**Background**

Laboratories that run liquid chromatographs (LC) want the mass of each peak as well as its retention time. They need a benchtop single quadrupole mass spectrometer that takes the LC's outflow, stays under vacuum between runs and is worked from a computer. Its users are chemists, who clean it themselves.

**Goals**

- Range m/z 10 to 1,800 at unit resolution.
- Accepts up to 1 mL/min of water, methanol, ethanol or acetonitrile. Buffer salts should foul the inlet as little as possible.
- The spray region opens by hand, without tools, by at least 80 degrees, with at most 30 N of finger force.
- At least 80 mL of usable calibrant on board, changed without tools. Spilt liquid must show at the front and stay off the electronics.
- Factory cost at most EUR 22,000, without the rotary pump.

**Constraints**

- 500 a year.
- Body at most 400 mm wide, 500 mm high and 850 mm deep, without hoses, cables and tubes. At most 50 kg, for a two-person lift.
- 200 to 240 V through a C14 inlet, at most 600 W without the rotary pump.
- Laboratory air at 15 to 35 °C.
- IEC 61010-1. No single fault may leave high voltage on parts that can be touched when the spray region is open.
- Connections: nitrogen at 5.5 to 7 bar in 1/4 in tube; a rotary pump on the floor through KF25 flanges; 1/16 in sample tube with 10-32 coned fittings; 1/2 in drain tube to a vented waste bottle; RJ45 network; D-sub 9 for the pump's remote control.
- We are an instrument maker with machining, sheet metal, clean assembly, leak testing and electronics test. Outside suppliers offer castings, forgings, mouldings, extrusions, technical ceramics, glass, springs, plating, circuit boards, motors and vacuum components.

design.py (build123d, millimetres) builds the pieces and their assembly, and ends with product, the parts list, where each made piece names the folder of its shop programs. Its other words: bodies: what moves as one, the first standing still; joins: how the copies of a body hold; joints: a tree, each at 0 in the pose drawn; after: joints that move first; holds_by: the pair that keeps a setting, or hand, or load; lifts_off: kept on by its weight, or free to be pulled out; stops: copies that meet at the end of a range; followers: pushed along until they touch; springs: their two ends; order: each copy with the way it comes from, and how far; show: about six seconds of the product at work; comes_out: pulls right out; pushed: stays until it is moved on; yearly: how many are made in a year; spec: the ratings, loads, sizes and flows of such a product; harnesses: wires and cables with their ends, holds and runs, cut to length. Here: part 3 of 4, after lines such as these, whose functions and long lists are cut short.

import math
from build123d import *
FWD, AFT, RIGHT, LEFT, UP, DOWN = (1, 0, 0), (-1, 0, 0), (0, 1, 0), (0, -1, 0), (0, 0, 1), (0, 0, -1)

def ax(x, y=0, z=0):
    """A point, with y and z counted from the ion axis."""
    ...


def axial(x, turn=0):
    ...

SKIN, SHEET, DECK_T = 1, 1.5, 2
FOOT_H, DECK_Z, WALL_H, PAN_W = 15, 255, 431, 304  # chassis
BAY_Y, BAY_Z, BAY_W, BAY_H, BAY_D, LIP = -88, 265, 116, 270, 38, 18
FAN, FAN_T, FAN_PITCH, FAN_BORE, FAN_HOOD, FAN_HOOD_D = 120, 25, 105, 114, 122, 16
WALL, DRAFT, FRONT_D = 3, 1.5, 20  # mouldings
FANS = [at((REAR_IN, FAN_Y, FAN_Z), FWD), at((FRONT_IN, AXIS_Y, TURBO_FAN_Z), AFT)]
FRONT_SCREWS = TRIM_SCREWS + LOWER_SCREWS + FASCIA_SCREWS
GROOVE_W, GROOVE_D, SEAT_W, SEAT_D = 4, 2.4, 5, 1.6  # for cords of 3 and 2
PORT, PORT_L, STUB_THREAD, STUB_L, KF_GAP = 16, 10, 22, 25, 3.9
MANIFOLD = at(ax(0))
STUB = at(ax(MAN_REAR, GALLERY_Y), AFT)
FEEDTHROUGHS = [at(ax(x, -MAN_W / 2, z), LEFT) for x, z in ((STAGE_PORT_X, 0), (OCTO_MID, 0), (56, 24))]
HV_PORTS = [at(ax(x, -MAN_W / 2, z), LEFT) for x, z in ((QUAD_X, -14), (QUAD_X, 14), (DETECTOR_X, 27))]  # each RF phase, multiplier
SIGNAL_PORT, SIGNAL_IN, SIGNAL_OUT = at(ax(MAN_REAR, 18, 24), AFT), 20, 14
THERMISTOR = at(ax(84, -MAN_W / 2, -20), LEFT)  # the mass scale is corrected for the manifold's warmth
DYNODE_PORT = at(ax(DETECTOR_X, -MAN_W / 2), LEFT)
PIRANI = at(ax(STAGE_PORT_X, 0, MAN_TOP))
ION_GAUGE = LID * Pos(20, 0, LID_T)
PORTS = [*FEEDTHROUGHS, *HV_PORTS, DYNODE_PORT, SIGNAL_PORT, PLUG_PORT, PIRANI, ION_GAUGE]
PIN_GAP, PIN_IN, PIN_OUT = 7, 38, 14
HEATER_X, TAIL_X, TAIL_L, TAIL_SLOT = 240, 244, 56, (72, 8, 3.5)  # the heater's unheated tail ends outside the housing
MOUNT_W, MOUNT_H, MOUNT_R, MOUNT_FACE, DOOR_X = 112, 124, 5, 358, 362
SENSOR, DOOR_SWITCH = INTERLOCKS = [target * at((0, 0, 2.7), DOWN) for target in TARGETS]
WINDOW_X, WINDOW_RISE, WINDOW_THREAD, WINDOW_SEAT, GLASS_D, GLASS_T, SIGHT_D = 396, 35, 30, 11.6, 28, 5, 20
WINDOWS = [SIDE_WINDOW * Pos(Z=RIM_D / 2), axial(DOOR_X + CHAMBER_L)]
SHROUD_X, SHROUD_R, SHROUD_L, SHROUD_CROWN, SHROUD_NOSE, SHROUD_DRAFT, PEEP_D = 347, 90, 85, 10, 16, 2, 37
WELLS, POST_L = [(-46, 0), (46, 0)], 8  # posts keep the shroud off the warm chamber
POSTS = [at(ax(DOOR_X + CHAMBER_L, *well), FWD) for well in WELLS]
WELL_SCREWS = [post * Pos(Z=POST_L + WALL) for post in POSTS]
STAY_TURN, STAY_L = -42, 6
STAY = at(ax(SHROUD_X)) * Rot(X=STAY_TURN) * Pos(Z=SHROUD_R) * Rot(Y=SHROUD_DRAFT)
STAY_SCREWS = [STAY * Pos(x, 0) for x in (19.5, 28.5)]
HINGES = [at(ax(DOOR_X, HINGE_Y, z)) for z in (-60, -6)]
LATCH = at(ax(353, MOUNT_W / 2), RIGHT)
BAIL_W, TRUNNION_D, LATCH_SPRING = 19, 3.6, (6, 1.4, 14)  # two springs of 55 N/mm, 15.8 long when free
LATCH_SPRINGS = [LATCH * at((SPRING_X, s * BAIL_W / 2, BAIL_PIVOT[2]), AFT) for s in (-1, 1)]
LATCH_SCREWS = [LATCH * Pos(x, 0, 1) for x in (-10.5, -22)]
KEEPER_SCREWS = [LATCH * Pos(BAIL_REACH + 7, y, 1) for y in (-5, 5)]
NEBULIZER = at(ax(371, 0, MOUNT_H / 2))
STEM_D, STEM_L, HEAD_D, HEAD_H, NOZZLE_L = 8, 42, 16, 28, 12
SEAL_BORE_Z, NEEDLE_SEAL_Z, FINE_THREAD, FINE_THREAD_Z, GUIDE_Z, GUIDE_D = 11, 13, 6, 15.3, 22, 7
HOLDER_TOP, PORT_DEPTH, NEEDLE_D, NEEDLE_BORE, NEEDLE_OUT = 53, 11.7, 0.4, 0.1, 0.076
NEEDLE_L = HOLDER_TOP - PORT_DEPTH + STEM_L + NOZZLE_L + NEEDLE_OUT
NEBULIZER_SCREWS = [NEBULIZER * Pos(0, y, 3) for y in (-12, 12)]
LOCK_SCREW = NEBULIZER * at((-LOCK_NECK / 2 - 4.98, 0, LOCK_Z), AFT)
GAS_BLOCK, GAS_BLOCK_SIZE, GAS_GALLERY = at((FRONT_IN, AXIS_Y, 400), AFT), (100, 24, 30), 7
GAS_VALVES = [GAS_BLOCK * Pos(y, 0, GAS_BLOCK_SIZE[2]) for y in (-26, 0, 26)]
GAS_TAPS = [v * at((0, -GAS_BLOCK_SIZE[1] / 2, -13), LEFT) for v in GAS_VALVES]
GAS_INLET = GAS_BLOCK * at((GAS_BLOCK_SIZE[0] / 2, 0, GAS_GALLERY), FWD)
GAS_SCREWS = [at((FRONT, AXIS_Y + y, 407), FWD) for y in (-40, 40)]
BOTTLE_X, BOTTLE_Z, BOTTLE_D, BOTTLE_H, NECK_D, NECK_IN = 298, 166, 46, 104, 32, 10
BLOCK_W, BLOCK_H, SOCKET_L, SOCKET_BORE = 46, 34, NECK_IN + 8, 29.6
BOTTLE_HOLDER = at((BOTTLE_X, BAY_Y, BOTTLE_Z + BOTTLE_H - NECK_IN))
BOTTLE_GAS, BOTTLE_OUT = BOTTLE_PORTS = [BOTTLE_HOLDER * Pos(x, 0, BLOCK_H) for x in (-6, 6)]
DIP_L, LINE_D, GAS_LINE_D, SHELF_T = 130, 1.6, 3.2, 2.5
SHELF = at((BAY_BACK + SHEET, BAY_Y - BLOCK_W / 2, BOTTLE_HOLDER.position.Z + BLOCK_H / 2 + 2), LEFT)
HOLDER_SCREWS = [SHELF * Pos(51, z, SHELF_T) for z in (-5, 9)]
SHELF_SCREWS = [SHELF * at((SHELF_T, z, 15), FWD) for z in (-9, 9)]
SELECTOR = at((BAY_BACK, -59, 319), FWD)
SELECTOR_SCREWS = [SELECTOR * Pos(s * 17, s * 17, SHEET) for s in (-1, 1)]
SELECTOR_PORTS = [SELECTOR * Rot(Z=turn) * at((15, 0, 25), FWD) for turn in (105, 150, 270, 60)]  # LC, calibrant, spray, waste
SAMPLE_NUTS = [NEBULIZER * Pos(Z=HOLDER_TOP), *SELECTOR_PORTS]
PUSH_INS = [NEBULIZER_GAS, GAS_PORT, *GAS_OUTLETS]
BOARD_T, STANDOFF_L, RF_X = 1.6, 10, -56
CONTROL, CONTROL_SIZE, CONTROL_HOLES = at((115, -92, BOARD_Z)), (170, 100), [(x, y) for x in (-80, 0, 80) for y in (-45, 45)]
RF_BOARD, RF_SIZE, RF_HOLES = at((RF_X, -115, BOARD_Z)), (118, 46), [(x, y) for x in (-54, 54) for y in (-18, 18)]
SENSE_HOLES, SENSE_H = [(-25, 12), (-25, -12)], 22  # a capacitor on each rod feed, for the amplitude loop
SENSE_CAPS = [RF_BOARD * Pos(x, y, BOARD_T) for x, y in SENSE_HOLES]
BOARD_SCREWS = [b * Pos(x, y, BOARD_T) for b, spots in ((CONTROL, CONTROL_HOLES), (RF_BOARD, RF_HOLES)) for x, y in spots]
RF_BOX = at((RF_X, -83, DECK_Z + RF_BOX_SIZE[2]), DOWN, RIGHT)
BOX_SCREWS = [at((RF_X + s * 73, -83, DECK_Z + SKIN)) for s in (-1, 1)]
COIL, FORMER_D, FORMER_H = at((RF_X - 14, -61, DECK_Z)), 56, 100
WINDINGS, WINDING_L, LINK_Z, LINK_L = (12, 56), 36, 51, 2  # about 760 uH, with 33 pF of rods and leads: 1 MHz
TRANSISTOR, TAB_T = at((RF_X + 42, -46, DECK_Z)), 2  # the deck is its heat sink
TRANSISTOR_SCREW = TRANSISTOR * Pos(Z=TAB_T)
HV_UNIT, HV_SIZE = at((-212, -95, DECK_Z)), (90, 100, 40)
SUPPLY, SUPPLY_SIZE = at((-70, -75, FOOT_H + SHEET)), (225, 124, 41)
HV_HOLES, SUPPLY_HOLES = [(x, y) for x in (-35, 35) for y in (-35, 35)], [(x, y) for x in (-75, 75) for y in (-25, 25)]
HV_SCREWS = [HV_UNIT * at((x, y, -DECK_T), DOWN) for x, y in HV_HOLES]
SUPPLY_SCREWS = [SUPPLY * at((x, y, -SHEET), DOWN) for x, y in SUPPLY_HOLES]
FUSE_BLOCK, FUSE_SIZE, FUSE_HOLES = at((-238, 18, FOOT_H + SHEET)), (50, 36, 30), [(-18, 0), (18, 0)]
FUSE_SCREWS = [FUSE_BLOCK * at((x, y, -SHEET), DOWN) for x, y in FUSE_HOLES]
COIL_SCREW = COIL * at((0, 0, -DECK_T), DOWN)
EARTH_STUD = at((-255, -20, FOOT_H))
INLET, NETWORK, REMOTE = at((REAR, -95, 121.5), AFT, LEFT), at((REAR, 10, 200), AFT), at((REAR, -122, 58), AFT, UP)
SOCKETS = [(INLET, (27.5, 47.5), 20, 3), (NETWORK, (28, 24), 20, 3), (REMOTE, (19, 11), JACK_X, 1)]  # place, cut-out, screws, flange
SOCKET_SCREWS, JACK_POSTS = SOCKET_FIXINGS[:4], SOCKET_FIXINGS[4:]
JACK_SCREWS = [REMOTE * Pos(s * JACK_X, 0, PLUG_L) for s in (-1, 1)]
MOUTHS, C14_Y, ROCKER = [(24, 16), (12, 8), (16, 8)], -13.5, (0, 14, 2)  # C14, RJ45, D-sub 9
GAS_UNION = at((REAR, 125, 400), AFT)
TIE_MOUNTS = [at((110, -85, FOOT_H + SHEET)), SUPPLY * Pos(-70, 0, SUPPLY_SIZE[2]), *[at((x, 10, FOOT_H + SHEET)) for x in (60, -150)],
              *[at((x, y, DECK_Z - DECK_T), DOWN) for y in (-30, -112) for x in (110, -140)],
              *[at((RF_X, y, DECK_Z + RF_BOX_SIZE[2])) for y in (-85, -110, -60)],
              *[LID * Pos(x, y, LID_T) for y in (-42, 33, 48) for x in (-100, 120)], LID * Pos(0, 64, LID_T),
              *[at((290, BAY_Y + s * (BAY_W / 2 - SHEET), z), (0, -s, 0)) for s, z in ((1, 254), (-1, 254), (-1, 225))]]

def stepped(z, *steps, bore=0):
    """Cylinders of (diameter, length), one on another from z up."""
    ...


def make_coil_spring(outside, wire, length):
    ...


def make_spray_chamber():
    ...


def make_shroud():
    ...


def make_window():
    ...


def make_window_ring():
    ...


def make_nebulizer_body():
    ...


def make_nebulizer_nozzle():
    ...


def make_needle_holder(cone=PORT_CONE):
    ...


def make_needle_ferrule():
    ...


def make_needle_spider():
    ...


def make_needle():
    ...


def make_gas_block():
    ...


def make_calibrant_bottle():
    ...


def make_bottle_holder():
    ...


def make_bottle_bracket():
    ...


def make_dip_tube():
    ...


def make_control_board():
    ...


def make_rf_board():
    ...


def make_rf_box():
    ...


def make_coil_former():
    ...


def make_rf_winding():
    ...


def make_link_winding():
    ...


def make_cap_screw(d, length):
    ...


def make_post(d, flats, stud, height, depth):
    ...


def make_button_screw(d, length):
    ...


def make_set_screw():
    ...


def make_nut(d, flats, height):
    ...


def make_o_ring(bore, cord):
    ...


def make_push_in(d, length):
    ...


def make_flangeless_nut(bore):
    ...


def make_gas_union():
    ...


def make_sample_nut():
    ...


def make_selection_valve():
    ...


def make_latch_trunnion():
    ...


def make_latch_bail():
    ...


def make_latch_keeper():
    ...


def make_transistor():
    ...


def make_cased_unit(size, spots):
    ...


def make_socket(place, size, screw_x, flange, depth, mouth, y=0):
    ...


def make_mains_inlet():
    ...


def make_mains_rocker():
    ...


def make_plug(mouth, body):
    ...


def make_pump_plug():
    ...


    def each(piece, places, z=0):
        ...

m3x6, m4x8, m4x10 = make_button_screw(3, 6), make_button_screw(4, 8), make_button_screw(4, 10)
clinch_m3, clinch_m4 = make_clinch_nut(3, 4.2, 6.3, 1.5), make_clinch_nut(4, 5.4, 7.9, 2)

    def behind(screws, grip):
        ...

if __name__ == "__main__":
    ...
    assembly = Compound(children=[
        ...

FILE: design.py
        LATCH * make_latch_bail(),  # Latch bail-1
        LATCH * make_latch_trunnion(),  # Latch trunnion-1
        *each(make_coil_spring(*LATCH_SPRING), LATCH_SPRINGS),  # Latch spring
        LATCH * make_latch_keeper(),  # Latch keeper-1
        *each(make_button_screw(3, 8), LATCH_SCREWS),  # Latch screw
        *each(m3x6, KEEPER_SCREWS),  # Keeper screw
        axial(DOOR_X) * make_spray_chamber(),  # Spray chamber-1
        *each(make_o_ring(SIGHT_D, 2), WINDOWS, -SEAT_D / 2 - WINDOW_SEAT),  # Window seal
        *each(make_window(), WINDOWS, -WINDOW_SEAT),  # Window
        *each(make_window_ring(), WINDOWS, GLASS_T - WINDOW_SEAT),  # Window ring
        axial(SHROUD_X) * make_shroud(),  # Shroud-1
        *each(make_post(4, 8, 8, POST_L, 6), POSTS),  # Shroud post
        *each(m4x8, WELL_SCREWS),  # Shroud screw
        *each(stepped(0, (5, STAY_L), bore=3.2), STAY_SCREWS, -WALL - STAY_L),  # Stay
        *each(make_cap_screw(3, 16), STAY_SCREWS),  # Stay screw
        NEBULIZER * make_nebulizer_body(),  # Nebulizer body-1
        NEBULIZER * Pos(Z=-STEM_L) * make_nebulizer_nozzle(),  # Nebulizer nozzle-1
        NEBULIZER * make_needle_holder(),  # Needle holder-1
        NEBULIZER * Pos(Z=HOLDER_TOP - PORT_DEPTH - NEEDLE_L) * make_needle(),  # Needle-1
        NEBULIZER * Pos(Z=HOLDER_TOP - PORT_DEPTH) * make_needle_ferrule(),  # Needle ferrule-1
        NEBULIZER * Pos(Z=-STEM_L - 6) * make_needle_spider(),  # Needle spider-1
        NEBULIZER * Pos(Z=NEEDLE_SEAL_Z) * make_o_ring(2.8, 1),  # Needle seal-1
        NEBULIZER * Pos(Z=-SEAT_D / 2) * make_o_ring(STEM_D, 2),  # Nebulizer seal-1
        LOCK_SCREW * make_set_screw(),  # Lock screw-1
        *each(make_cap_screw(3, 8), NEBULIZER_SCREWS),  # Nebulizer screw
        *each(make_sample_nut(), SAMPLE_NUTS),  # Sample nut
        *each(make_push_in(5, 3), PUSH_INS),  # Gas fitting
        GAS_INLET * make_push_in(8, 6),  # Inlet fitting-1

        GAS_BLOCK * make_gas_block(),  # Gas block-1
        *each(stepped(-17, (6, 10), (10, 7), (19, 32)), GAS_VALVES),  # Gas valve
        *each(stepped(-3.4, (5, 3.4), (12, 20)), GAS_TAPS[::2]),  # Pressure sensor
        GAS_TAPS[1] * stepped(-3.4, (5, 3.4), (10, 16)),  # Relief valve-1
        *each(m4x8, GAS_SCREWS),  # Block screw
        GAS_UNION * make_gas_union(),  # Gas union-1
        *each(make_nut(12, 18, 6), behind([GAS_UNION], SHEET)),  # Union nut
        Pos(BOTTLE_X, BAY_Y, BOTTLE_Z) * make_calibrant_bottle(),  # Calibrant bottle-1
        BOTTLE_HOLDER * make_bottle_holder(),  # Bottle holder-1
        BOTTLE_HOLDER * Pos(Z=SOCKET_L) * stepped(-9, (SOCKET_BORE + 0.2, 9), bore=16),  # Bottle seal-1
        BOTTLE_GAS * make_flangeless_nut(GAS_LINE_D),  # Gas tube nut-1
        BOTTLE_OUT * make_flangeless_nut(LINE_D),  # Dip tube nut-1
        BOTTLE_OUT * Pos(Z=9) * make_dip_tube(),  # Dip tube-1
        SHELF * make_bottle_bracket(),  # Bottle bracket-1
        *each(make_button_screw(4, 12), HOLDER_SCREWS),  # Holder screw
        *each(m4x8, SHELF_SCREWS),  # Bay screw
        *each(clinch_m4, behind(SHELF_SCREWS, SHELF_T + SHEET)),  # Bay nut
        SELECTOR * make_selection_valve(),  # Selection valve-1
        *each(m3x6, SELECTOR_SCREWS),  # Valve screw

        CONTROL * make_control_board(),  # Control board-1
        RF_BOARD * make_rf_board(),  # RF board-1
        *each(stepped(0, (4.2, STANDOFF_L), bore=3), BOARD_SCREWS, -BOARD_T - STANDOFF_L),  # Standoff
        *each(m3x6, BOARD_SCREWS),  # Board screw
        *each(stepped(0, (7, 3), (10, SENSE_H - 6), (2, 3)) - stepped(0, (3, 5.5)), SENSE_CAPS),  # Sense capacitor
        *each(m3x6, behind(SENSE_CAPS, BOARD_T)),  # Capacitor screw
        COIL * make_coil_former(),  # Coil former-1
        *each(make_rf_winding(), [COIL * Pos(Z=z) for z in WINDINGS]),  # RF winding
        COIL * Pos(Z=LINK_Z) * make_link_winding(),  # Link winding-1
        COIL_SCREW * m4x10,  # Coil screw-1
        TRANSISTOR * make_transistor(),  # Pass transistor-1
        TRANSISTOR_SCREW * m3x6,  # Transistor screw-1
        RF_BOX * make_rf_box(),  # RF box-1
        *each(m3x6, BOX_SCREWS),  # Box screw
        *each(clinch_m3, behind(BOX_SCREWS, SKIN + DECK_T) + behind([TRANSISTOR], DECK_T)),  # Deck nut
        HV_UNIT * make_cased_unit(HV_SIZE, HV_HOLES),  # HV supply-1
        SUPPLY * make_cased_unit(SUPPLY_SIZE, SUPPLY_HOLES),  # Power supply-1
        *each(make_button_screw(4, 6), HV_SCREWS),  # HV screw
        FUSE_BLOCK * make_cased_unit(FUSE_SIZE, FUSE_HOLES),  # Fuse block-1
        *each(make_button_screw(4, 5), SUPPLY_SCREWS + FUSE_SCREWS),  # Supply screw
        EARTH_STUD * stepped(0, (4, 12)),  # Earth stud-1
        EARTH_STUD * Pos(Z=SHEET + 1) * (make_nut(4, 7, 4.6) + stepped(0, (10, 1), bore=4)),  # Earth nut-1
        INLET * make_mains_inlet(),  # Mains inlet-1
        INLET * make_mains_rocker(),  # Mains rocker-1
        NETWORK * make_socket(*SOCKETS[1], 40, MOUTHS[1]),  # Network module-1
        REMOTE * make_socket(*SOCKETS[2], 10, MOUTHS[2]),  # Pump socket-1
        *each(make_button_screw(3, 8), SOCKET_SCREWS),  # Socket screw
        *each(clinch_m3, behind(SOCKET_SCREWS, 3 + SHEET)),  # Socket nut
        INLET * Pos(0, C14_Y) * make_plug(MOUTHS[0], (28, 20, 32)),  # Mains plug-1
        NETWORK * make_plug(MOUTHS[1], (14, 12, 22)),  # Network plug-1
        REMOTE * make_pump_plug(),  # Pump plug-1
        *each(make_post(3, 5, 6, 5, 4.2), JACK_POSTS),  # Jack post
        *each(make_nut(3, 5.5, 2.4), [nut * Rot(Z=30) for nut in behind(JACK_POSTS, 1 + SHEET)]),  # Jack nut
        *each(make_button_screw(3, 16), JACK_SCREWS),  # Jack screw
    ])


# ---- The product
def made(name, material, finish, *threads, **more):
    entry = {"folder": name.lower().replace(" ", "_"), "material": material, "finish": finish, **more}
    return {name: entry | ({"threads": list(threads)} if threads else {})}


def unit(name, sold_as, material, finish, grams, *threads, **more):
    entry = {"bought": sold_as, "material": material, "finish": finish, "grams": grams, **more}
    return {name: entry | ({"threads": list(threads)} if threads else {})}


def point(place, *offset):
    return [round(v, 2) for v in (place * Pos(*offset)).position] if offset else [round(v, 2) for v in place.position]


def way(place, sign=1):
    return [round(sign * v, 4) for v in place.z_axis.direction]


def thread(male, d, pitch, low, high, place=Location()):
    return {"male": male, "d": d, "pitch": pitch, "from": point(place, 0, 0, low), "to": point(place, 0, 0, high)}


def copies(name, last, first=1):
    return [f"{name}-{k}" for k in range(first, last + 1)]


def put(names, side=None, travel=30, **more):
    names = [names] if isinstance(names, str) else names
    return {"put": names, **({"from": side, "travel": travel} if side else {}), **more}


def group(name, *steps):
    return {"group": name, "steps": list(steps)}


ALU, SS, STEEL, ZINCED, PLASTIC = "aluminium 6061-T6", "stainless steel 316", "steel DC01", "galvanised steel DX51D", "PC-ABS V0"
GLASS, PAINT, WHITE, BLACK, TAN = "borosilicate glass 3.3", "#d9dae0 paint", "#dcdce2 plastic", "#1f2328 paint", "#c8b58c plastic"
PORT_THREAD = thread(True, PORT, 1.5, -PORT_L, 0)
LATCH_UNIT = "stainless spring draw latch 50 x 25, 300 N, two compression springs, 200 N when shut"
INLET_UNIT = "mains entry module C14, 250 V 10 A, with two-pole switch and fuse T4A"
CLAMP_UNIT = "two-piece clamp ring for KF25 flanges, with wing nut"
STANDARD = {
    "RIVET 4x3": ["Chassis rivet"], "RIVET 4x3.5": ["Deck rivet"], "RIVET 4x4.5": ["Chute rivet"],
    "ISO4017 M4x60": ["Earth bolt"], "ISO7089 M4": ["Mount washer"], "ISO4032 M3": ["Jack nut"], "ISO7380 M3x16": ["Jack screw"],
    "STUD M4x8": ["Hook stud"], "STUD M4x12": ["Earth stud"],
    "CLINCH M5": ["Foot nut"], "CLINCH M4": ["Cover nut", "Mount nut", "Bay nut"], "CLINCH M3": ["Deck nut", "Socket nut"],
    "STANDOFF M3x10": ["Standoff"], "TAPPING 4.2x13": ["Front screw"], "ISO2338 6x30": ["Hinge pin"],
    "ISO10511 M4": ["Fan nut"], "ISO4035 M12x1": ["Union nut"], "ISO4026 M3x5": ["Set screw", "Lock screw"],
    "ISO7380 M3x6": ["Contact screw", "Capacitor screw", "Keeper screw", "Valve screw", "Board screw", "Box screw", "Transistor screw"],
    "ISO7380 M3x8": ["Socket screw", "Latch screw"], "ISO7380 M4x5": ["Supply screw"], "ISO7380 M4x6": ["HV screw"],
    "ISO7380 M4x8": ["Cover screw", "Block screw", "Bay screw", "Shroud screw"], "ISO7380 M4x10": ["Coil screw"],
    "ISO7380 M4x12": ["Holder screw"], "ISO7380 M4x35": ["Fan screw"], "ISO7380 M4x40": ["Insulator screw"], "ISO7380 M5x8": ["Foot screw"],
    "ISO4762 M2.5x8": ["Skimmer screw"], "ISO4762 M3x8": ["Nebulizer screw"], "ISO4762 M3x16": ["Stay screw"],
    "ISO4762 M4x10": ["Barrel screw"], "ISO4762 M4x20": ["Arm screw", "Knuckle screw"],
    "ISO4762 M4x50": ["Hood screw"], "ISO4762 M4x60": ["Mount screw"],
    "ISO4762 M5x12": ["Deck screw"], "ISO4762 M5x20": ["Lid screw", "Housing screw"], "ISO4762 M6x25": ["Turbo screw"]}
SEALS = {"Main inlet seal": "80x3", "Side inlet seal": "45x3", "Port seal": "16x2", "Stub seal": "22x2", "Barrel seal": "40x2",
         "Housing seal": "64x2", "Capillary seal": "6x2", "Needle seal": "2.8x1"}
WET_SEALS = {"Window seal": "20x2", "Nebulizer seal": "8x2", "Plate seal": "76x2"}
VENTED = {"Saddle screw": 70, "Bracket screw": 50, "Screen screw": 8}
PIECES = {
    **made("Base", ZINCED, "zinc steel"), **made("Deck", "aluminium 5052-H32", "aluminium"), **made("Rear wall", ZINCED, "zinc steel"),
    **made("Front wall", ZINCED, "zinc steel"), **made("Service bay", STEEL, PAINT),
    **made("Left panel", STEEL, PAINT), **made("Right panel", STEEL, PAINT), **made("Top cover", STEEL, PAINT),
    **made("Fan hood", "aluminium 5052-H32", "aluminium"), **made("RF box", "aluminium 5052-H32", "aluminium"),
    **made("Top trim", PLASTIC, WHITE), **made("Lower front", PLASTIC, WHITE), **made("Fascia", PLASTIC, WHITE),
    **made("Shroud", PLASTIC, WHITE),
    **made("Manifold", ALU, "aluminium", thread(False, STUB_THREAD, 1.5, -12.5, -SEAT_D, MANIFOLD.inverse() * STUB)),
    **made("Manifold lid", ALU, "aluminium"),
    **made("Foreline stub", SS, "stainless", thread(True, STUB_THREAD, 1.5, -PORT_L, -3)),
    **made("Optics barrel", "PEEK", TAN), **made("Skimmer", SS, "stainless"), **made("Ion lens", SS, "stainless"),
    **made("Lens spacer", "PEEK", TAN), **made("Octopole support", "ceramic machinable", "white"),
    **made("Octopole disc", SS, "gold"), **made("Octopole rod", SS, "gold"),
    **made("Filter rod", SS, "stainless"), **made("Filter ring", "ceramic Al2O3", "white"), **made("Filter strap", SS, "stainless"),
    **made("Filter saddle", ALU, "aluminium"), **made("Dynode", SS, "stainless"), **made("Horn bracket", "PEEK", TAN),
    **made("Desolvation housing", ALU, "aluminium", thread(False, 16, 1, 0, 8)), **made("Heater tube", "ceramic Al2O3", "white"),
    **made("Capillary", GLASS, "clear"), **made("Cap holder", "PEEK", TAN, thread(True, 16, 1, 2, 6.5)),
    **made("Exit cap", SS, "stainless"), **made("Exit spring", "stainless steel 304", "stainless"),
    **made("Plate spring", "stainless steel 304", "stainless"),
    **made("Entrance contact", "stainless spring steel 301", "stainless", flexible=True),
    **made("Source mount", "PPS-GF40", "#1f2328 plastic"), **made("Inlet insulator", "ceramic machinable", "white"),
    **made("End plate", SS, "stainless", thread(False, 20, 1, 0, 9)),
    **made("Spray shield", SS, "stainless", thread(True, 20, 1, -8, -2)),
    **made("Hinge arm", ALU, BLACK), **made("Hinge knuckle", "stainless steel 303", "stainless"),
    **made("Spray chamber", ALU, BLACK, *[thread(False, WINDOW_THREAD, 1.5, -9, 0, axial(DOOR_X).inverse() * w) for w in WINDOWS]),
    **made("Window", GLASS, "clear"), **made("Window ring", "PEEK", "black plastic", thread(True, WINDOW_THREAD, 1.5, 0, 6)),
    **made("Nebulizer body", SS, "stainless", thread(False, FINE_THREAD, 0.5, FINE_THREAD_Z, GUIDE_Z)), **made("Nebulizer nozzle", SS, "stainless"),
    **made("Needle holder", SS, "stainless", thread(True, FINE_THREAD, 0.5, 15.75, 20.75), thread(False, 4.83, 0.794, HOLDER_TOP - 5, HOLDER_TOP)),
    **made("Needle", SS, "stainless"), **made("Needle ferrule", SS, "stainless"), **made("Gas block", ALU, "aluminium"),
    **made("Calibrant bottle", GLASS, "clear", thread(True, NECK_D, 4, BOTTLE_H - 13, BOTTLE_H)),
    **made("Bottle holder", "PVDF", "black plastic", thread(False, NECK_D, 4, 0, NECK_IN + 1.5),
           thread(False, 6.35, 0.907, -6.5, 0, BOTTLE_HOLDER.inverse() * BOTTLE_OUT)),
    **made("Bottle bracket", "stainless steel 304", "stainless"), **made("Dip tube", "PEEK", TAN),
    **made("Control board", "FR4", "green"), **made("RF board", "FR4", "green"), **made("Coil former", "PEI", "amber plastic"),
    **made("RF winding", "copper winding", "copper"), **made("Link winding", "copper winding", "copper"),
    **made("Leak chute", "PP", WHITE), **made("Detector screen", SS, "stainless"),
    **made("Entrance cap", SS, "stainless", flexible=True), **made("Needle spider", SS, "stainless"),
    **{name: {"bought": size, "finish": "stainless"} for size, names in STANDARD.items() for name in names},
    **{name: {"bought": f"ORING {size}", "material": "rubber FKM"} for name, size in SEALS.items()},
    **{name: {"bought": f"ORING {size}", "material": "rubber FFKM"} for name, size in WET_SEALS.items()},
    **{name: {"bought": f"vented socket cap screw M4x{length}", "material": SS, "finish": "stainless", "threads": [thread(True, 4, 0.7, -length, 0)]}
       for name, length in VENTED.items()},
    **unit("Plate screw", "sealing socket cap screw M3x8, PTFE ring under its head", SS, "stainless", 0.9, thread(True, 3, 0.5, -8, 0)),
    **unit("Lid seal", "O-ring FKM 267 x 3, laid in its groove", "rubber FKM", "black rubber", 11),
    **unit("Door seal", "O-ring FFKM 95 x 3, 60 Shore A", "rubber FFKM", "black rubber", 4.3),
    "Target screw": {"bought": "ISO7380 M4x8", "finish": "zinc steel"},
    **unit("Earth nut", "serrated flange nut M4, class 8, zinc plated", "steel", "zinc steel", 1.5, thread(False, 4, 0.7, 0, 4.6)),
    **unit("Earth plunger", "ball plunger M4 x 9, slot, stainless, with locking patch, 4 to 9 N", "stainless steel 303", "stainless", 0.7,
           thread(True, 4, 0.7, -5.4, 3.6)),
    **unit("Foot", "tapered rubber foot, 30 across and 15 high, for an M5 screw and 21 kg", "rubber", "black rubber", 11),
    **unit("Deck grommet", "rubber grommet for a 35 mm hole, 35 x 28, 2 mm panel", "rubber", "black rubber", 5.3),
    **unit("Bay grommet", "rubber grommet for a 20 mm hole, 20 x 15, 1.5 mm panel", "rubber", "black rubber", 1.9),
    **unit("Hose grommet", "rubber grommet for a 48 mm hole, 48 x 42, 1.5 mm panel", "rubber", "black rubber", 7),
    **unit("Tie mount", "adhesive cable tie mount 12 x 12", "PA6", "white plastic", 0.5),
    **unit("Fan", "axial fan 120 x 120 x 25, 24 V 4 W, 135 m3/h", "PBT", "black plastic", 160),
    **unit("Turbo pump", "split-flow turbomolecular pump 250 l/s with drive, 24 V 180 W, outlet KF25", "aluminium", "aluminium", 7400),
    **unit("Feedthrough", "vacuum feedthrough M16, 2 pins, 5 kV", "stainless steel 304", "stainless", 45, PORT_THREAD),
    **unit("HV feedthrough", "vacuum feedthrough M16, 1 pin, 5 kV, spring socket sunk in its insulator", "ceramic", "white", 45, PORT_THREAD),
    **unit("Signal feedthrough", "coaxial vacuum feedthrough M16, SMA, earthed screen", "stainless steel 304", "stainless", 36, PORT_THREAD),
    **unit("Dynode feedthrough", "vacuum feedthrough M16, M4 stud, 12 kV, spring socket sunk in its insulator", "ceramic", "white", 55,
           PORT_THREAD, thread(True, 4, 0.7, -56, -50)),
    **unit("Thermistor", "screw-in thermistor probe M4, NTC 10k, with lead", "stainless steel 304", "stainless", 3, thread(True, 4, 0.7, -8, 0)),
    **unit("Lens pin", "twist pin contact 1 mm, gold plated, crimp barrel", "beryllium copper", "gold", 0.4),
    **unit("Horn plunger", "spring plunger set screw M3 x 8 with PEEK nose, 8 N", "stainless steel 303", "stainless", 0.4, thread(True, 3, 0.5, 0.8, 8.8)),
    **unit("Gallery plug", "screw plug M16 x 1.5", "stainless steel 304", "stainless", 32, PORT_THREAD),

    **unit("Pirani gauge", "Pirani vacuum gauge M16, 24 V 1 W", "stainless steel 304", "grey paint", 110, PORT_THREAD),
    **unit("Ion gauge", "cold cathode vacuum gauge M16, 24 V 2 W", "stainless steel 304", "grey paint", 450, PORT_THREAD),
    **unit("Centring ring", "KF25 seal carrier with its FKM ring", "stainless steel 304", "stainless", 10),
    **unit("Clamp jaw", CLAMP_UNIT, "aluminium", "aluminium", 40), **unit("Clamp back", CLAMP_UNIT, "aluminium", "aluminium", 30),
    **unit("Roughing hose", "wire-wound PVC vacuum hose 24 x 30 with a KF25 tail at each end, upper", "PVC", "#7f97b5 plastic", 260),
    **unit("Backing hose", "wire-wound PVC vacuum hose 24 x 30 with a KF25 tail at each end, lower", "PVC", "#8fa3b8 plastic", 250),
    **unit("Multiplier", "electron multiplier horn, 3 kV", "glass", "dark grey", 10),
    **unit("Gas heater", "clamp-on coil heater 10 x 60, 24 V 130 W, with cold tail, thermocouple and thermal fuse", "stainless steel 304", "stainless", 65),
    **unit("HV terminal", "insulated terminal rod M8, 6 kV, spring socket sunk in its insulator", "ceramic", "white", 8,
           thread(True, 8, 1.25, -10, 0), thread(False, 3, 0.5, -35.5, -27.5)),
    **unit("Door sensor", "inductive sensor M8, flush, 1.5 mm, PNP 24 V, with lead", "brass", "nickel", 12, thread(True, 8, 1, -35, 0)),
    # the switch's plunger is drawn pressed in
    **unit("Door switch", "plunger switch M8 x 1, normally open, 24 V 2 A, with lead", "brass", "nickel", 12, thread(True, 8, 1, -35, -2)),
    **unit("Drain fitting", "compression fitting M10 x 1 for 1/2 in tube", "PVDF", "black plastic", 10, thread(True, 10, 1, -8, 0)),
    **unit("Latch base", LATCH_UNIT, "stainless steel 304", "stainless", 3.6),
    **unit("Latch lever", LATCH_UNIT, "stainless steel 304", "stainless", 4.9),
    **unit("Latch bail", LATCH_UNIT, "stainless spring steel 301", "stainless", 2.8),
    **unit("Latch trunnion", LATCH_UNIT, "stainless steel 304", "stainless", 1.9),
    **unit("Latch spring", LATCH_UNIT, "stainless spring steel 301", "stainless", 1.4),
    **unit("Latch keeper", "stainless catch plate 12 x 18 for the draw latch, 400 N", "stainless steel 304", "stainless", 2),
    **unit("Hood spacer", "spacer sleeve 4.3 x 8 x 15", "aluminium", "aluminium", 1.5),
    **unit("Stay", "spacer sleeve 3.2 x 5 x 6", "PA6", "white plastic", 0.1),
    **unit("Shroud post", "insulating standoff M4 x 8, male-female", "PEEK", TAN, 0.6, thread(True, 4, 0.7, -8, 0), thread(False, 4, 0.7, 2, POST_L)),
    **unit("Jack post", "D-sub jack post M3 x 5, male-female", "brass", "nickel", 1, thread(True, 3, 0.5, -6, 0), thread(False, 3, 0.5, 0.8, 5)),
    **unit("Sample nut", "finger-tight fitting 10-32 for 1/16 in tube", "PEEK", TAN, 1, thread(True, 4.83, 0.794, -3.7, 4)),
    **unit("Dip tube nut", "flangeless fitting 1/4-28 for 1/16 in tube", "PEEK", TAN, 1, thread(True, 6.35, 0.907, -5, 2)),
    **unit("Gas tube nut", "flangeless fitting 1/4-28 for 1/8 in tube", "PEEK", TAN, 1, thread(True, 6.35, 0.907, -5, 2)),
    **unit("Bottle seal", "GL32 sealing ring 29.8 x 16 x 9, silicone core in a closed PTFE jacket", "silicone", "white rubber", 4),
    # the gas fittings, valves and sensors seal on rings of their own, which are not drawn
    **unit("Gas fitting", "push-in fitting M5, 1/8 in tube, 10 bar", SS, "stainless", 4, thread(True, 5, 0.8, -3, 0)),
    **unit("Inlet fitting", "push-in fitting M8 x 1, 1/8 in tube, 10 bar", SS, "stainless", 8, thread(True, 8, 1, -6, 0)),
    **unit("Gas valve", "proportional cartridge valve M10 x 1, 24 V 2 W", SS, "stainless", 60, thread(True, 10, 1, -7, 0)),
    **unit("Pressure sensor", "miniature pressure sensor M5, 0 to 6 bar, 4-20 mA, 24 V", SS, "stainless", 12, thread(True, 5, 0.8, -3.4, 0)),
    **unit("Relief valve", "relief valve M5 with bleed, 0.5 bar", "brass", "nickel", 8, thread(True, 5, 0.8, -3.4, 0)),
    **unit("Gas union", "push-in bulkhead union M12 x 1, 1/4 in to 1/8 in tube", SS, "stainless", 25, thread(True, 12, 1, -18, 0)),
    **unit("Selection valve", "motorised selection valve, 10-32 ports, 24 V 10 W", "PEEK", "white plastic", 380,
           *[thread(False, 4.83, 0.794, -5, 0, SELECTOR.inverse() * p) for p in SELECTOR_PORTS],
           *[thread(False, 3, 0.5, -9, -SHEET, SELECTOR.inverse() * p) for p in SELECTOR_SCREWS]),
    **unit("HV supply", "potted high-voltage supply module, 8 outputs to 10 kV, 24 V 15 W", "aluminium", "aluminium", 700,
           *[thread(False, 4, 0.7, 0, 6, Pos(*p)) for p in HV_HOLES]),
    **unit("Power supply", "enclosed power supply 230 V to 24 V 600 W, 225 x 124 x 41", "aluminium", "aluminium", 950,
           *[thread(False, 4, 0.7, 0, 6, Pos(*p)) for p in SUPPLY_HOLES]),
    **unit("Fuse block", "covered fuse block with negative bus, 32 V 30 A, two blade fuses 10 A", "PBT", "black plastic", 60,
           *[thread(False, 4, 0.7, 0, 6, Pos(*p)) for p in FUSE_HOLES]),
    **unit("Sense capacitor", "stand-off ceramic capacitor 1 pF 7.5 kV NP0, M3 foot, solder tag", "ceramic", "white", 5, thread(False, 3, 0.5, 0, 5.5)),
    **unit("Pass transistor", "Darlington transistor TIP122, TO-220, with insulating pad and bush", "epoxy", "black plastic", 2),
    **unit("Mains inlet", INLET_UNIT, "PA6", "black plastic", 28), **unit("Mains rocker", INLET_UNIT, "PC", "black plastic", 1.5),
    **unit("Network module", "panel serial-to-Ethernet module, RJ45, 24 V 1 W", "steel", "zinc steel", 30),
    **unit("Pump socket", "D-sub 9 panel socket", "steel", "zinc steel", 8),
    **unit("Mains plug", "angled C13 plug of the mains cord", "PVC", "black plastic", 30),
    **unit("Network plug", "RJ45 plug with boot", "PC", "grey plastic", 4),
    **unit("Pump plug", "D-sub 9 plug with metal hood", "zinc", "chrome", 30)}

JOINS = [
    # self-clinching: the sheet flows into a groove of each shank
    *[[c, sheet, "press"] for name, n, sheet in (
        ("Foot nut", 4, "Base-1"), ("Earth stud", 1, "Base-1"), ("Cover nut", 6, "Rear wall-1"), ("Socket nut", 4, "Rear wall-1"),
        ("Hook stud", 6, "Front wall-1"), ("Mount nut", 3, "Front wall-1"), ("Bay nut", 2, "Service bay-1"),
        ("Standoff", 10, "Deck-1"), ("Deck nut", 3, "Deck-1")) for c in copies(name, n)],
    *[[f"Tie mount-{k}", f"{name}-1", "glue"] for k, name in enumerate(
        ["Base", "Power supply", "Base", "Base", *["Deck"] * 4, *["RF box"] * 3, *["Manifold lid"] * 7, *["Service bay"] * 3], 1)],
    *[[f"Hinge pin-{k}", f"Hinge arm-{k}", "press"] for k in (1, 2)],
    ["Exit cap-1", "Cap holder-1", "press"], ["Gas heater-1", "Heater tube-1", "clamp"], ["Entrance cap-1", "Capillary-1", "clamp"],
    ["Heater tube-1", "Desolvation housing-1", "glue"],  # ceramic cement, at the cold end
    *[[f"Lens pin-{k}", f"Ion lens-{k}", "press"] for k in (1, 2)],  # the pin's sprung strands grip the hole, and pull out
    ["Dip tube nut-1", "Dip tube-1", "crimp"],  # the nut wedges a ferrule on the tube, and can be undone
    # the rods are clamped on a lapped mandrel, which sets the field radius to 2 um, while the straps are welded and the epoxy cures
    *[[rod, ring, "glue"] for rod in copies("Filter rod", 4) for ring in copies("Filter ring", 2)],
    # every weld is made by laser, without filler
    ["Nebulizer nozzle-1", "Nebulizer body-1", "weld"], ["Needle-1", "Needle ferrule-1", "weld"], ["Needle ferrule-1", "Needle holder-1", "weld"],
    ["Needle spider-1", "Needle-1", "weld"],
    *[[f"Filter rod-{k + 1}", f"Filter strap-{k % 2 + 1}", "weld"] for k in range(4)],
    *[[f"Octopole rod-{k + 1}", f"Octopole disc-{k % 2 + n}", "solder"] for k in range(8) for n in (1, 3)],
    *[[f"Octopole disc-{k + 1}", f"Octopole support-{k // 2 + 1}", "glue"] for k in range(4)],
    *[[c, "Coil former-1", "glue"] for c in ("RF winding-1", "RF winding-2", "Link winding-1")],
    *[[f"Clamp {half}-{k}", f"{name}-1", "clamp"] for half in ("jaw", "back")
      for k, name in ((1, "Foreline stub"), (1, "Roughing hose"), (2, "Turbo pump"), (2, "Backing hose"))],
    ["Capillary-1", "Capillary seal-1", "press"],  # the ring's squeeze and the vacuum hold it; it pulls out for cleaning
    ["Capillary seal-1", "Desolvation housing-1", "press"],  # squeezed in its seat
    ["Door seal-1", "Source mount-1", "press"],  # stretched over its groove's inner wall
    ["Bottle seal-1", "Bottle holder-1", "press"],
    ["Door sensor-1", "Source mount-1", "glue"], ["Door switch-1", "Source mount-1", "glue"],  # thread lock keeps their settings
    # the plugs hold by their contacts and a latch
    ["Mains plug-1", "Mains inlet-1", "press"], ["Network plug-1", "Network module-1", "press"], ["Pump plug-1", "Pump socket-1", "press"]]

ORDER = [
    put("Base-1"), put(copies("Foot nut", 4), UP), put("Earth stud-1", DOWN), put(copies("Foot", 4), DOWN), put(copies("Foot screw", 4), DOWN),
    put(["Power supply-1", "Fuse block-1"], UP, 60), put(copies("Supply screw", 6), DOWN), put(copies("Tie mount", 4), UP),
    group("rear", put("Rear wall-1"), put(copies("Cover nut", 6) + copies("Socket nut", 4), FWD), put(copies("Hose grommet", 2), AFT)),
    put("@rear", AFT), put(copies("Chassis rivet", 6, 4), AFT),
    group("front", put("Front wall-1"), put(copies("Hook stud", 6), FWD), put(copies("Mount nut", 3), AFT),
          put("Service bay-1", AFT), put(copies("Bay nut", 2), AFT), put(copies("Chassis rivet", 8, 7), FWD), put("Bay grommet-1", AFT),
          put("Leak chute-1", AFT, 70), put(copies("Chute rivet", 4), FWD), put(copies("Tie mount", 21, 19), FWD)),
    group("deck", put("Deck-1"), put(copies("Standoff", 10) + copies("Deck nut", 3) + copies("Tie mount", 8, 5), DOWN), put("Deck grommet-1", UP)),
    put("@deck", FWD), put(copies("Deck rivet", 5, 3), AFT),
    put("@front", FWD, 60), put(copies("Chassis rivet", 3) + copies("Deck rivet", 2), FWD),
    put("Fan-1", path=[[30, 0, 0], [0, 0, 200]]), put(copies("Hood spacer", 4), AFT), put("Fan hood-1", AFT),
    put(copies("Hood screw", 4), AFT, 60), put(copies("Fan nut", 4), FWD),
    put("Fan-2", RIGHT, 200), put(copies("Fan screw", 4), FWD, 50), put(copies("Fan nut", 8, 5), AFT),
    put(["Mains inlet-1", "Mains rocker-1"], AFT, 60), put(["Network module-1", "Pump socket-1", "Gas union-1"], AFT, 60),
    put(copies("Socket screw", 4) + copies("Jack post", 2), AFT), put(copies("Jack nut", 2), FWD), put("Union nut-1", FWD), put("Earth nut-1", UP),

    group("filter", put("Filter ring-1"), put(copies("Filter rod", 4), FWD, 220), put("Filter strap-1", FWD, 120),
          put("Filter strap-2", FWD, 120), put("Filter ring-2", FWD, 50), put("Filter saddle-1", AFT, 50),
          put("Filter saddle-2", FWD, 50), put(copies("Set screw", 3, 2), UP)),
    group("detector", put("Horn bracket-1"), put("Multiplier-1", LEFT), put("Horn plunger-1", UP)),
    group("front support", put("Octopole support-2"), put("Octopole disc-3", AFT), put("Octopole disc-4", FWD)),
    group("octopole", put("Octopole support-1"), put("Octopole disc-1", AFT), put("Octopole disc-2", FWD),
          put(copies("Octopole rod", 8), FWD, 100), put("@front support", FWD, 60)),
    group("optics", put("Optics barrel-1"), *[put(f"{name}-{k}", FWD, 100) for k in (1, 2) for name in ("Ion lens", "Lens spacer")],
          put("@octopole", FWD, 100), put("Set screw-1", UP), put("Skimmer-1", FWD), put(copies("Skimmer screw", 2), FWD)),
    group("exit", put("Cap holder-1"), put("Exit cap-1", AFT), put("Exit spring-1", FWD)),
    group("desolvation", put("Desolvation housing-1"), put("Capillary seal-1", AFT), put("@exit", AFT),
          put("Heater tube-1", FWD, 100), put("Gas heater-1", FWD, 110), put("Gas fitting-2", UP)),
    group("analyzer", put("Manifold-1"), put(["Main inlet seal-1", "Side inlet seal-1"], DOWN), put("Turbo pump-1", DOWN),  # on the bench, upside down
          put(copies("Turbo screw", 6), DOWN, 140), put("Stub seal-1", AFT), put("Foreline stub-1", AFT),
          *[put(f"Port seal-{k + 1}", way(port)) for k, port in enumerate(PORTS[:-1])],
          put([*copies("Feedthrough", 3), *copies("HV feedthrough", 3), "Dynode feedthrough-1", "Thermistor-1"], LEFT, 70),
          put("Signal feedthrough-1", AFT), put("Gallery plug-1", RIGHT), put("Pirani gauge-1", UP), put("Dynode-1", path=[[0, 16, 0], [0, 0, 70]]),
          put("Detector screen-1", UP, 90), put(copies("Screen screw", 2), UP, 90),
          put("@detector", UP, 90), put(copies("Bracket screw", 2), UP, 90), put("@filter", UP, 90), put(copies("Saddle screw", 4), UP, 90),
          put("Barrel seal-1", FWD, 50), put("@optics", FWD, 130), put(copies("Barrel screw", 2), FWD, 50), put(copies("Lens pin", 2), UP),
          put("Housing seal-1", FWD), put("@desolvation", FWD), put(copies("Housing screw", 4), FWD),
          put("Lid seal-1", UP), put("Manifold lid-1", UP, 70), put(copies("Lid screw", 8), UP), put(f"Port seal-{len(PORTS)}", UP), put("Ion gauge-1", UP)),
    put("@analyzer", path=[[0, 0, 1], [-36, 0, 0], [0, 0, 350]]),
    *[put([f"Deck screw-{k}", f"Deck screw-{k + 2}"], path=[[0, 0, -40], [0, y, 0]]) for k, y in ((1, -300), (2, 300))],
    put(copies("Centring ring", 2), AFT, 10),
    put("Roughing hose-1", in_place="threaded"), put("Backing hose-1", in_place="threaded"),
    put(copies("Clamp back", 2), LEFT, 60), put(copies("Clamp jaw", 2), RIGHT, 150),

    group("gas", put("Gas block-1"), put(copies("Gas valve", 3), AFT), put("Inlet fitting-1", RIGHT), put(copies("Gas fitting", 5, 3), DOWN),
          put([*copies("Pressure sensor", 2), "Relief valve-1"], UP)),
    put("@gas", path=[[-10, 0, 0], [0, 0, 90]]), put(copies("Block screw", 2), FWD),
    put(["Top trim-1", "Lower front-1", "Fascia-1"], FWD, 50),
    *[put(f"Front screw-{k + 1}", path=[[-16, 0, 0], [0, 0, 200] if s.position.Z > DECK_Z else [0, s.position.Y, 0]])
      for k, s in enumerate(FRONT_SCREWS)],
    group("latch", put(["Latch base-1", "Latch lever-1", "Latch trunnion-1", "Latch bail-1", *copies("Latch spring", 2)])),
    group("mount", put("Source mount-1"), put([*copies("HV terminal", 2), "Door sensor-1", "Door switch-1"], AFT, 70), put("Drain fitting-1", DOWN),
          put(copies("Hinge arm", 2), LEFT), put(copies("Arm screw", 4), LEFT), put("Hinge pin-1", DOWN, 35), put("Hinge pin-2", UP, 35),
          put("Door seal-1", FWD)),
    put("@mount", FWD, 70), put(copies("Mount washer", 3), FWD), put([*copies("Mount screw", 2), "Earth bolt-1"], FWD, 70),
    put("Inlet insulator-1", FWD, 40), put(copies("Insulator screw", 4), FWD, 80), put("Plate seal-1", FWD),
    put(["Entrance contact-1", "Plate spring-1"], FWD), put("Contact screw-1", FWD, 40),
    put("End plate-1", FWD), put(copies("Plate screw", 4), FWD), put("Capillary-1", FWD, 200), put("Entrance cap-1", FWD), put("Spray shield-1", FWD),

    put("Selection valve-1", path=[[-65, 0, 0], [0, -150, 0]]), put(copies("Valve screw", 2), FWD, 50),
    *[put(f"Sample nut-{k + 2}", way(p), 14) for k, p in enumerate(SELECTOR_PORTS)],
    group("calibrant", put("Bottle holder-1"), put("Bottle bracket-1", LEFT), put(copies("Holder screw", 2), LEFT),
          put(["Gas tube nut-1", "Dip tube nut-1"], UP), put("Dip tube-1", UP, 140), put("Bottle seal-1", DOWN)),
    put("@calibrant", FWD, 80), put(copies("Bay screw", 2), FWD, 60),
    group("rf", put("RF board-1"), put(copies("Sense capacitor", 2), UP), put(copies("Capacitor screw", 2), DOWN)),
    put("@rf", UP, 200), put(["Control board-1", "HV supply-1"], UP, 200), put(copies("Board screw", 10), UP),
    put(copies("HV screw", 4), path=[[0, 0, -40], [0, -150, 0]]), put("Pass transistor-1", UP, 200), put("Transistor screw-1", UP),
    group("coil", put("Coil former-1"), *[put(c, UP, 100) for c in ("RF winding-1", "Link winding-1", "RF winding-2")]),
    put("@coil", UP, 200), put("Coil screw-1", path=[[0, 0, -40], [0, -150, 0]]), put("RF box-1", path=[[0, 0, 10], [0, -6, 0], [0, 0, 200]]),
    put(copies("Tie mount", 18, 9), UP), put(copies("Box screw", 2), UP),

    group("needle", put("Needle holder-1"), put("Needle ferrule-1", UP), put("Needle-1", DOWN, 40), put("Needle spider-1", DOWN),
          put("Needle seal-1", DOWN, 80)),
    group("nebulizer", put("Nebulizer body-1"), put("Nebulizer nozzle-1", DOWN), put("@needle", UP, 100), put(["Lock screw-1", "Gas fitting-1"], AFT)),
    group("door", put("Spray chamber-1"), put([*copies("Target screw", 2), "Earth plunger-1"], AFT),
          *[put(f"{name}-{k + 1}", way(w)) for k, w in enumerate(WINDOWS) for name in ("Window seal", "Window", "Window ring")],
          put(copies("Hinge knuckle", 2), LEFT), put(copies("Knuckle screw", 4), LEFT), put("Latch keeper-1", RIGHT),
          put(copies("Keeper screw", 2), RIGHT), put(copies("Shroud post", 2), FWD), put("Shroud-1", FWD, 100),
          *[put(f"Stay-{k}", way(STAY * Rot(Y=-90)), 40) for k in (2, 1)], put(copies("Stay screw", 2), way(STAY)), put(copies("Shroud screw", 2), FWD)),
    put("@door", turn={"at": point(HINGES[0]), "axis": DOWN, "angle": 80}, path=[[0, 0, 19], [150, 0, 0]]),
    put("@latch", path=[[2.6, 0, 0], [0, 70, 0]]), put(copies("Latch screw", 2), RIGHT, 70),
    put("Nebulizer seal-1", UP, 40), put("@nebulizer", UP, 90), put(copies("Nebulizer screw", 2), UP, 60),
    put("Sample nut-1", UP), put(["Mains plug-1", "Network plug-1", "Pump plug-1"], AFT), put(copies("Jack screw", 2), AFT),
    put("Left panel-1", path=[[-7, 0, 0], [0, -60, 0]]), put("Right panel-1", path=[[-7, 0, 0], [0, 60, 0]]),
    put("Top cover-1", path=[[-7, 0, 0], [0, 0, 60]]), put(copies("Cover screw", 6), AFT),
    put("Calibrant bottle-1", path=[[0, 0, -100], [80, 0, 0]])]

# ---- Wiring, gas and liquid lines. A board's socket: kind, (x, y, angle) of pin 1, nets
CONTROL_SOCKETS = {
    "J1": ("VH", (76, -30, 90), "SUPPLY GND"), "J2": ("VH", (52, 41, 180), "HEAT_24V HEATER"), "J3": ("XH", (33, 41, 0), "TC_P TC_N"),
    "J4": ("XH", (63, 41, 0), "+24V GND DOOR"), "J5": ("XH", (14, -41, 0), "+24V VALVE1"), "J6": ("XH", (26, -41, 0), "+24V VALVE2"),
    "J7": ("XH", (38, -41, 0), "+24V VALVE3"), "J8": ("XH", (54, -41, 0), "+24V GND SELECT"), "J9": ("XH", (14, 41, 0), "+24V GND ROUGH"),
    "J10": ("XH", (-76, 13, 90), "+24V GND FINE"), "J11": ("XH", (-76, 1, 90), "+24V GND"), "J12": ("XH", (76, 13, 90), "+24V GND"),
    "J13": ("XH", (76, 26, 90), "TURBO_ON GND"), "J14": ("XH", (76, -4, 90), "+24V GND RX TX"), "J15": ("XH", (76, -16, 90), "+24V PUMP_ON"),
    "J16": ("XH", (-76, -28, 90), "HV_24V GND DOOR HV_ON POLARITY CAP_SET EM_SET DC_SET EXIT_SET"),
    "J17": ("XH", (-70, -41, 0), "RF_24V GND RF_SET RF_CLK OCT_CLK OCT_DC RF_LEVEL RF_DRIVE"),
    "J18": ("XH", (-58, 41, 0), "LENS1 LENS2"), "J19": ("SMA", (-74, 31, 0), "ANODE GND"),
    "J20": ("XH", (-14, -41, 0), "+24V SPRAY_P"), "J21": ("XH", (-26, -41, 0), "+24V DRY_P"),
    "J23": ("XH", (58, 30, 270), "+24V HV_24V"), "J24": ("XH", (-10, 33, 0), "WARMTH GND")}
RF_SOCKETS = {"J1": ("XH", (53, -8.75, 90), CONTROL_SOCKETS["J17"][2]), "J2": ("VH", (-5, 13, 0), "LINK GND"),
              "J3": ("wire", (-53, 4, 0), "ROD_P"), "J4": ("wire", (-53, -4, 0), "ROD_N"), "J5": ("VH", (42, -12, 270), "OCT_A OCT_B"),
              "J6": ("wire", (-37, 4, 0), "COLD_P"), "J7": ("wire", (-37, -4, 0), "COLD_N")}
COLOURS = ("red", "black", "white", "blue", "orange", "violet", "grey", "brown", "pink")


def end(on, by, where, out, **more):
    return {"on": on, "by": by, "at": where, "out": out, **more}


def header(ref, board="Control board-1"):
    return {"board": board, "ref": ref, "keyed": f"label {ref}"}


def pin(k, side, inside=False):
    place = FEEDTHROUGHS[k - 1]
    return end(f"Feedthrough-{k}", "bullet" if inside else "solder",
               point(place, side * PIN_GAP / 2, 0, -PIN_IN if inside else PIN_OUT), way(place, -1 if inside else 1),
               **({} if side else {"row": FWD, "pitch": PIN_GAP}))


def hv_pin(k, inside=False):
    place = HV_PORTS[k - 1]
    return end(f"HV feedthrough-{k}", "bullet" if inside else "spring", point(place, 0, 0, -PIN_IN if inside else PIN_OUT), way(place, -1 if inside else 1))


def hv_lead(x, y, **more):
    return end("HV supply-1", "lead", point(HV_UNIT, x, y, HV_SIZE[2]), UP, **more)


def supply_terminals(y):
    return end("Power supply-1", "ferrule", point(SUPPLY, -SUPPLY_SIZE[0] / 2, y, 20), AFT, row=RIGHT, pitch=9.5)


def fuse_terminals(x, y, out, z=FUSE_SIZE[2] / 2):
    return end("Fuse block-1", "ferrule", point(FUSE_BLOCK, x, y, z), out, row=RIGHT if out == FWD else FWD, pitch=9.5)


def winding(copy, z, out, **more):
    return end(copy, "solder", point(COIL, *(Vector(out) * (FORMER_D / 2 + 1) + Vector(0, 0, z))), out, **more)


def push_in(k):
    return end(f"Gas fitting-{k}", "fitting", point(PUSH_INS[k - 1], 0, 0, 13), way(PUSH_INS[k - 1]))


def sample_nut(k):
    return end(f"Sample nut-{k}", "fitting", point(SAMPLE_NUTS[k - 1], 0, 0, 12), way(SAMPLE_NUTS[k - 1]))


def run(name, after, a, b, *via):
    """A harness from a to b. via: free lengths, points, and ties such as "t3" on the mount of that number."""
    holds = {v: {"tie": f"Tie mount-{v[1:]}", "at": point(TIE_MOUNTS[int(v[1:]) - 1], 0, 0, 7), "along": FWD} for v in via if isinstance(v, str)}
    return {"name": name, "after": after, "ends": {"a": a, "b": b}, "holds": holds, "runs": [["a", *via, "b"]]}


def wires(nets, size, amps, *route):
    used = [(pad, net) for pad, net in enumerate(nets.split(), 1) if net != "-"]
    return run(*route) | {"wires": [[net, f"a.{pad}", f"b.{k + 1}", f"{size} {COLOURS[k]}", amps] for k, (pad, net) in enumerate(used)]}


def line(kind, d, *route, **more):
    return run(*route) | {"cables": [{"kind": kind, "d": d, "from": "a", "to": "b", **more}]}


def control(name, ref, amps, b, *via):
    nets = CONTROL_SOCKETS[ref][2].split()
    cores = [[net, str(k + 1), str(k + 1), COLOURS[k], amps if k < 2 else 0.01] for k, net in enumerate(nets)]
    return line(f"{len(nets)}x0.14 cable", 2.6 + 0.3 * len(nets), name, BOARDS_IN if ref == "J17" else BOX_ON, header(ref), b, *via, cores=cores)


BOARDS_IN, BOX_ON, DOOR_ON, OPTICS_IN = "Coil screw-1", "Box screw-1", "Sample nut-1", "Lens pin-1"
FINE, HV, GAS_TUBE, PEEK_TUBE = "AWG28 PTFE", "AWG22 PTFE 12 kV", "white PFA hose", "yellow PEEK hose"
TO_BOARD = (-0.6, -0.8, 0)
HARNESSES = [
    {"name": "Mains", "after": "Union nut-1",
     "ends": {"inlet": end("Mains inlet-1", "spade 4.8", point(INLET, 0, C14_Y, -24), FWD, row=RIGHT, pitch=8), "supply": supply_terminals(-40),
              "earth": end("Earth stud-1", "ring M4", point(EARTH_STUD, 0, 0, SHEET), LEFT, row=UP)},
     "holds": {}, "runs": [["inlet", 120, "supply"], ["inlet", 145, (-235, -85, 60), "earth"]],
     "wires": [["L", "inlet.1", "supply.1", "0.75 mm2 brown", 2.5], ["N", "inlet.2", "supply.2", "0.75 mm2 blue", 2.5],
               ["PE", "inlet.3", "supply.3", "0.75 mm2 green-yellow"], ["PE", "inlet.3", "earth.1", "0.75 mm2 green-yellow"]]},
    wires("+24V GND", "AWG10", 16.1, "Fuse feed", "Union nut-1", supply_terminals(25), fuse_terminals(15, -FUSE_SIZE[1] / 2, LEFT), 70),
    wires("SUPPLY GND", "AWG16", 8.6, "Board supply", BOX_ON, header("J1"), fuse_terminals(12, -8, UP, FUSE_SIZE[2]), 425, (212, -120, 305), (230, -119, 254), (215, -100, 63),
          "t1", 285, (0, -80, 67), "t2", 160, (-205, -45, 85)),
    wires("+24V GND", "AWG16", 7.5, "Turbo supply", BOX_ON, end("Turbo pump-1", "Mini-Fit 2", ax(175, -45, -124), LEFT, row=FWD),
          fuse_terminals(FUSE_SIZE[0] / 2, 0, FWD), 235, (160, -20, 120), "t3", 220, "t4", 65),
    control("Turbo control", "J13", 0.01, end("Turbo pump-1", "JST XH 2", ax(200, 0, -124), FWD, row=RIGHT), 305, (212, -90, 292), (226, -104, 254), (240, 20, 185)),
    control("Turbo fan", "J12", 0.17, end("Fan-2", "lead", point(FANS[1], -55, -36, FAN_T), AFT), 250, (215, -97, 298), (234, -104, 254), (240, -50, 210)),
    control("Network", "J14", 0.05, end("Network module-1", "JST XH 4", point(NETWORK, 0, 0, -40), FWD, row=RIGHT),
            275, (210, -103, 304), (226, -111, 254), (190, -90, 222), "t5", 260, "t6", 140),
    control("Pump relay", "J15", 0.05, end("Pump socket-1", "solder", point(REMOTE, 0, 0, -10), FWD, row=UP, pitch=3),
            285, (215, -110, 312), (236, -112, 254), (190, -125, 215), "t7", 260, "t8", 270, (-235, -135, 150)),
    control("Rear fan", "J11", 0.17, end("Fan-1", "lead", point(FANS[0], 55, 36, FAN_T), FWD), 180, (25, -88, 360), "t9", 235),
    control("HV control", "J16", 0.65, end("HV supply-1", "JST XH 9", point(HV_UNIT, 30, -30, HV_SIZE[2]), UP, row=RIGHT), 180, (25, -108, 360), "t10", 170),
    control("RF control", "J17", 1.3, header("J1", "RF board-1"), 95, (12, -118, 300)),
    control("Ion gauge", "J10", 0.1, end("Ion gauge-1", "JST XH 3", point(ION_GAUGE, 0, -25, 50), LEFT, row=FWD), 225, (30, -60, 380)),
    control("Pirani gauge", "J9", 0.05, end("Pirani gauge-1", "JST XH 3", point(PIRANI, 0, -14, 36), LEFT, row=FWD), 170),
    control("Door sensor", "J4", 0.02, end("Door sensor-1", "lead", point(SENSOR, 0, 0, -50), AFT), 285, (185, -20, 335), (235, 60, 345), (255, 105, 340)),
    control("Door switch", "J23", 0.65, end("Door switch-1", "lead", point(DOOR_SWITCH, 0, 0, -50), AFT), 195, (215, -25, 325)),
    control("Thermistor", "J24", 0.01, end("Thermistor-1", "lead", point(THERMISTOR, 0, 0, 6), LEFT), 60),
    *[control(f"Gas valve {k}", f"J{k + 4}", 0.1, end(f"Gas valve-{k}", "lead", point(valve, 0, 0, 32), AFT), length, (225 - 20 * k, -30, 400))
      for k, valve, length in zip((1, 2, 3), GAS_VALVES, (275, 300, 335))],
    *[control(f"Pressure {k}", f"J{k + 19}", 0.02, end(f"Pressure sensor-{k}", "lead", point(tap, -6, 0, 15), AFT), length, (175 - 20 * k, -30, 415))
      for k, tap, length in zip((1, 2), (Pos(tap.position) for tap in GAS_TAPS[::2]), (350, 395))],
    control("Selection valve", "J8", 0.4, end("Selection valve-1", "JST XH 3", point(SELECTOR, -22, 12, -45), LEFT, row=FWD), 105),
    wires("HEAT_24V HEATER", "AWG18 PTFE", 5.4, "Heater", BOX_ON, header("J2"), end("Gas heater-1", "lead", ax(TAIL_X, -TAIL_L, 2), LEFT), 125),
    wires("TC_P TC_N", "AWG26 PTFE", 0.01, "Thermocouple", BOX_ON, header("J3"), end("Gas heater-1", "lead", ax(TAIL_X, -TAIL_L, -2), LEFT),
          135, (165, -30, 285), (215, -25, 285)),
    wires("LENS1 LENS2", FINE, 0.01, "Lens drive", BOX_ON, header("J18"), pin(3, 0), 70),
    line("coax", 1.8, "Detector signal", BOX_ON, header("J19"), end("Signal feedthrough-1", "SMA", point(SIGNAL_PORT, 0, 0, SIGNAL_OUT), AFT),
         170, (25, -60, 360), "t11", 325, (-180, -45, 385), (-255, 20, 360)),
    wires("EM", HV, 0.01, "Multiplier supply", BOX_ON, hv_lead(38, 0), hv_pin(3), 90),
    wires("DYNODE", HV, 0.01, "Dynode supply", BOX_ON, hv_lead(30, 15), end("Dynode feedthrough-1", "spring", point(DYNODE_PORT, 0, 0, 22), LEFT), 60),
    wires("SKIMMER EXIT", HV, 0.01, "First stage supply", BOX_ON, hv_lead(15, 35), pin(1, 0), 160, (-180, -10, 362), "t12", 230, "t13", 145, (150, -35, 345)),
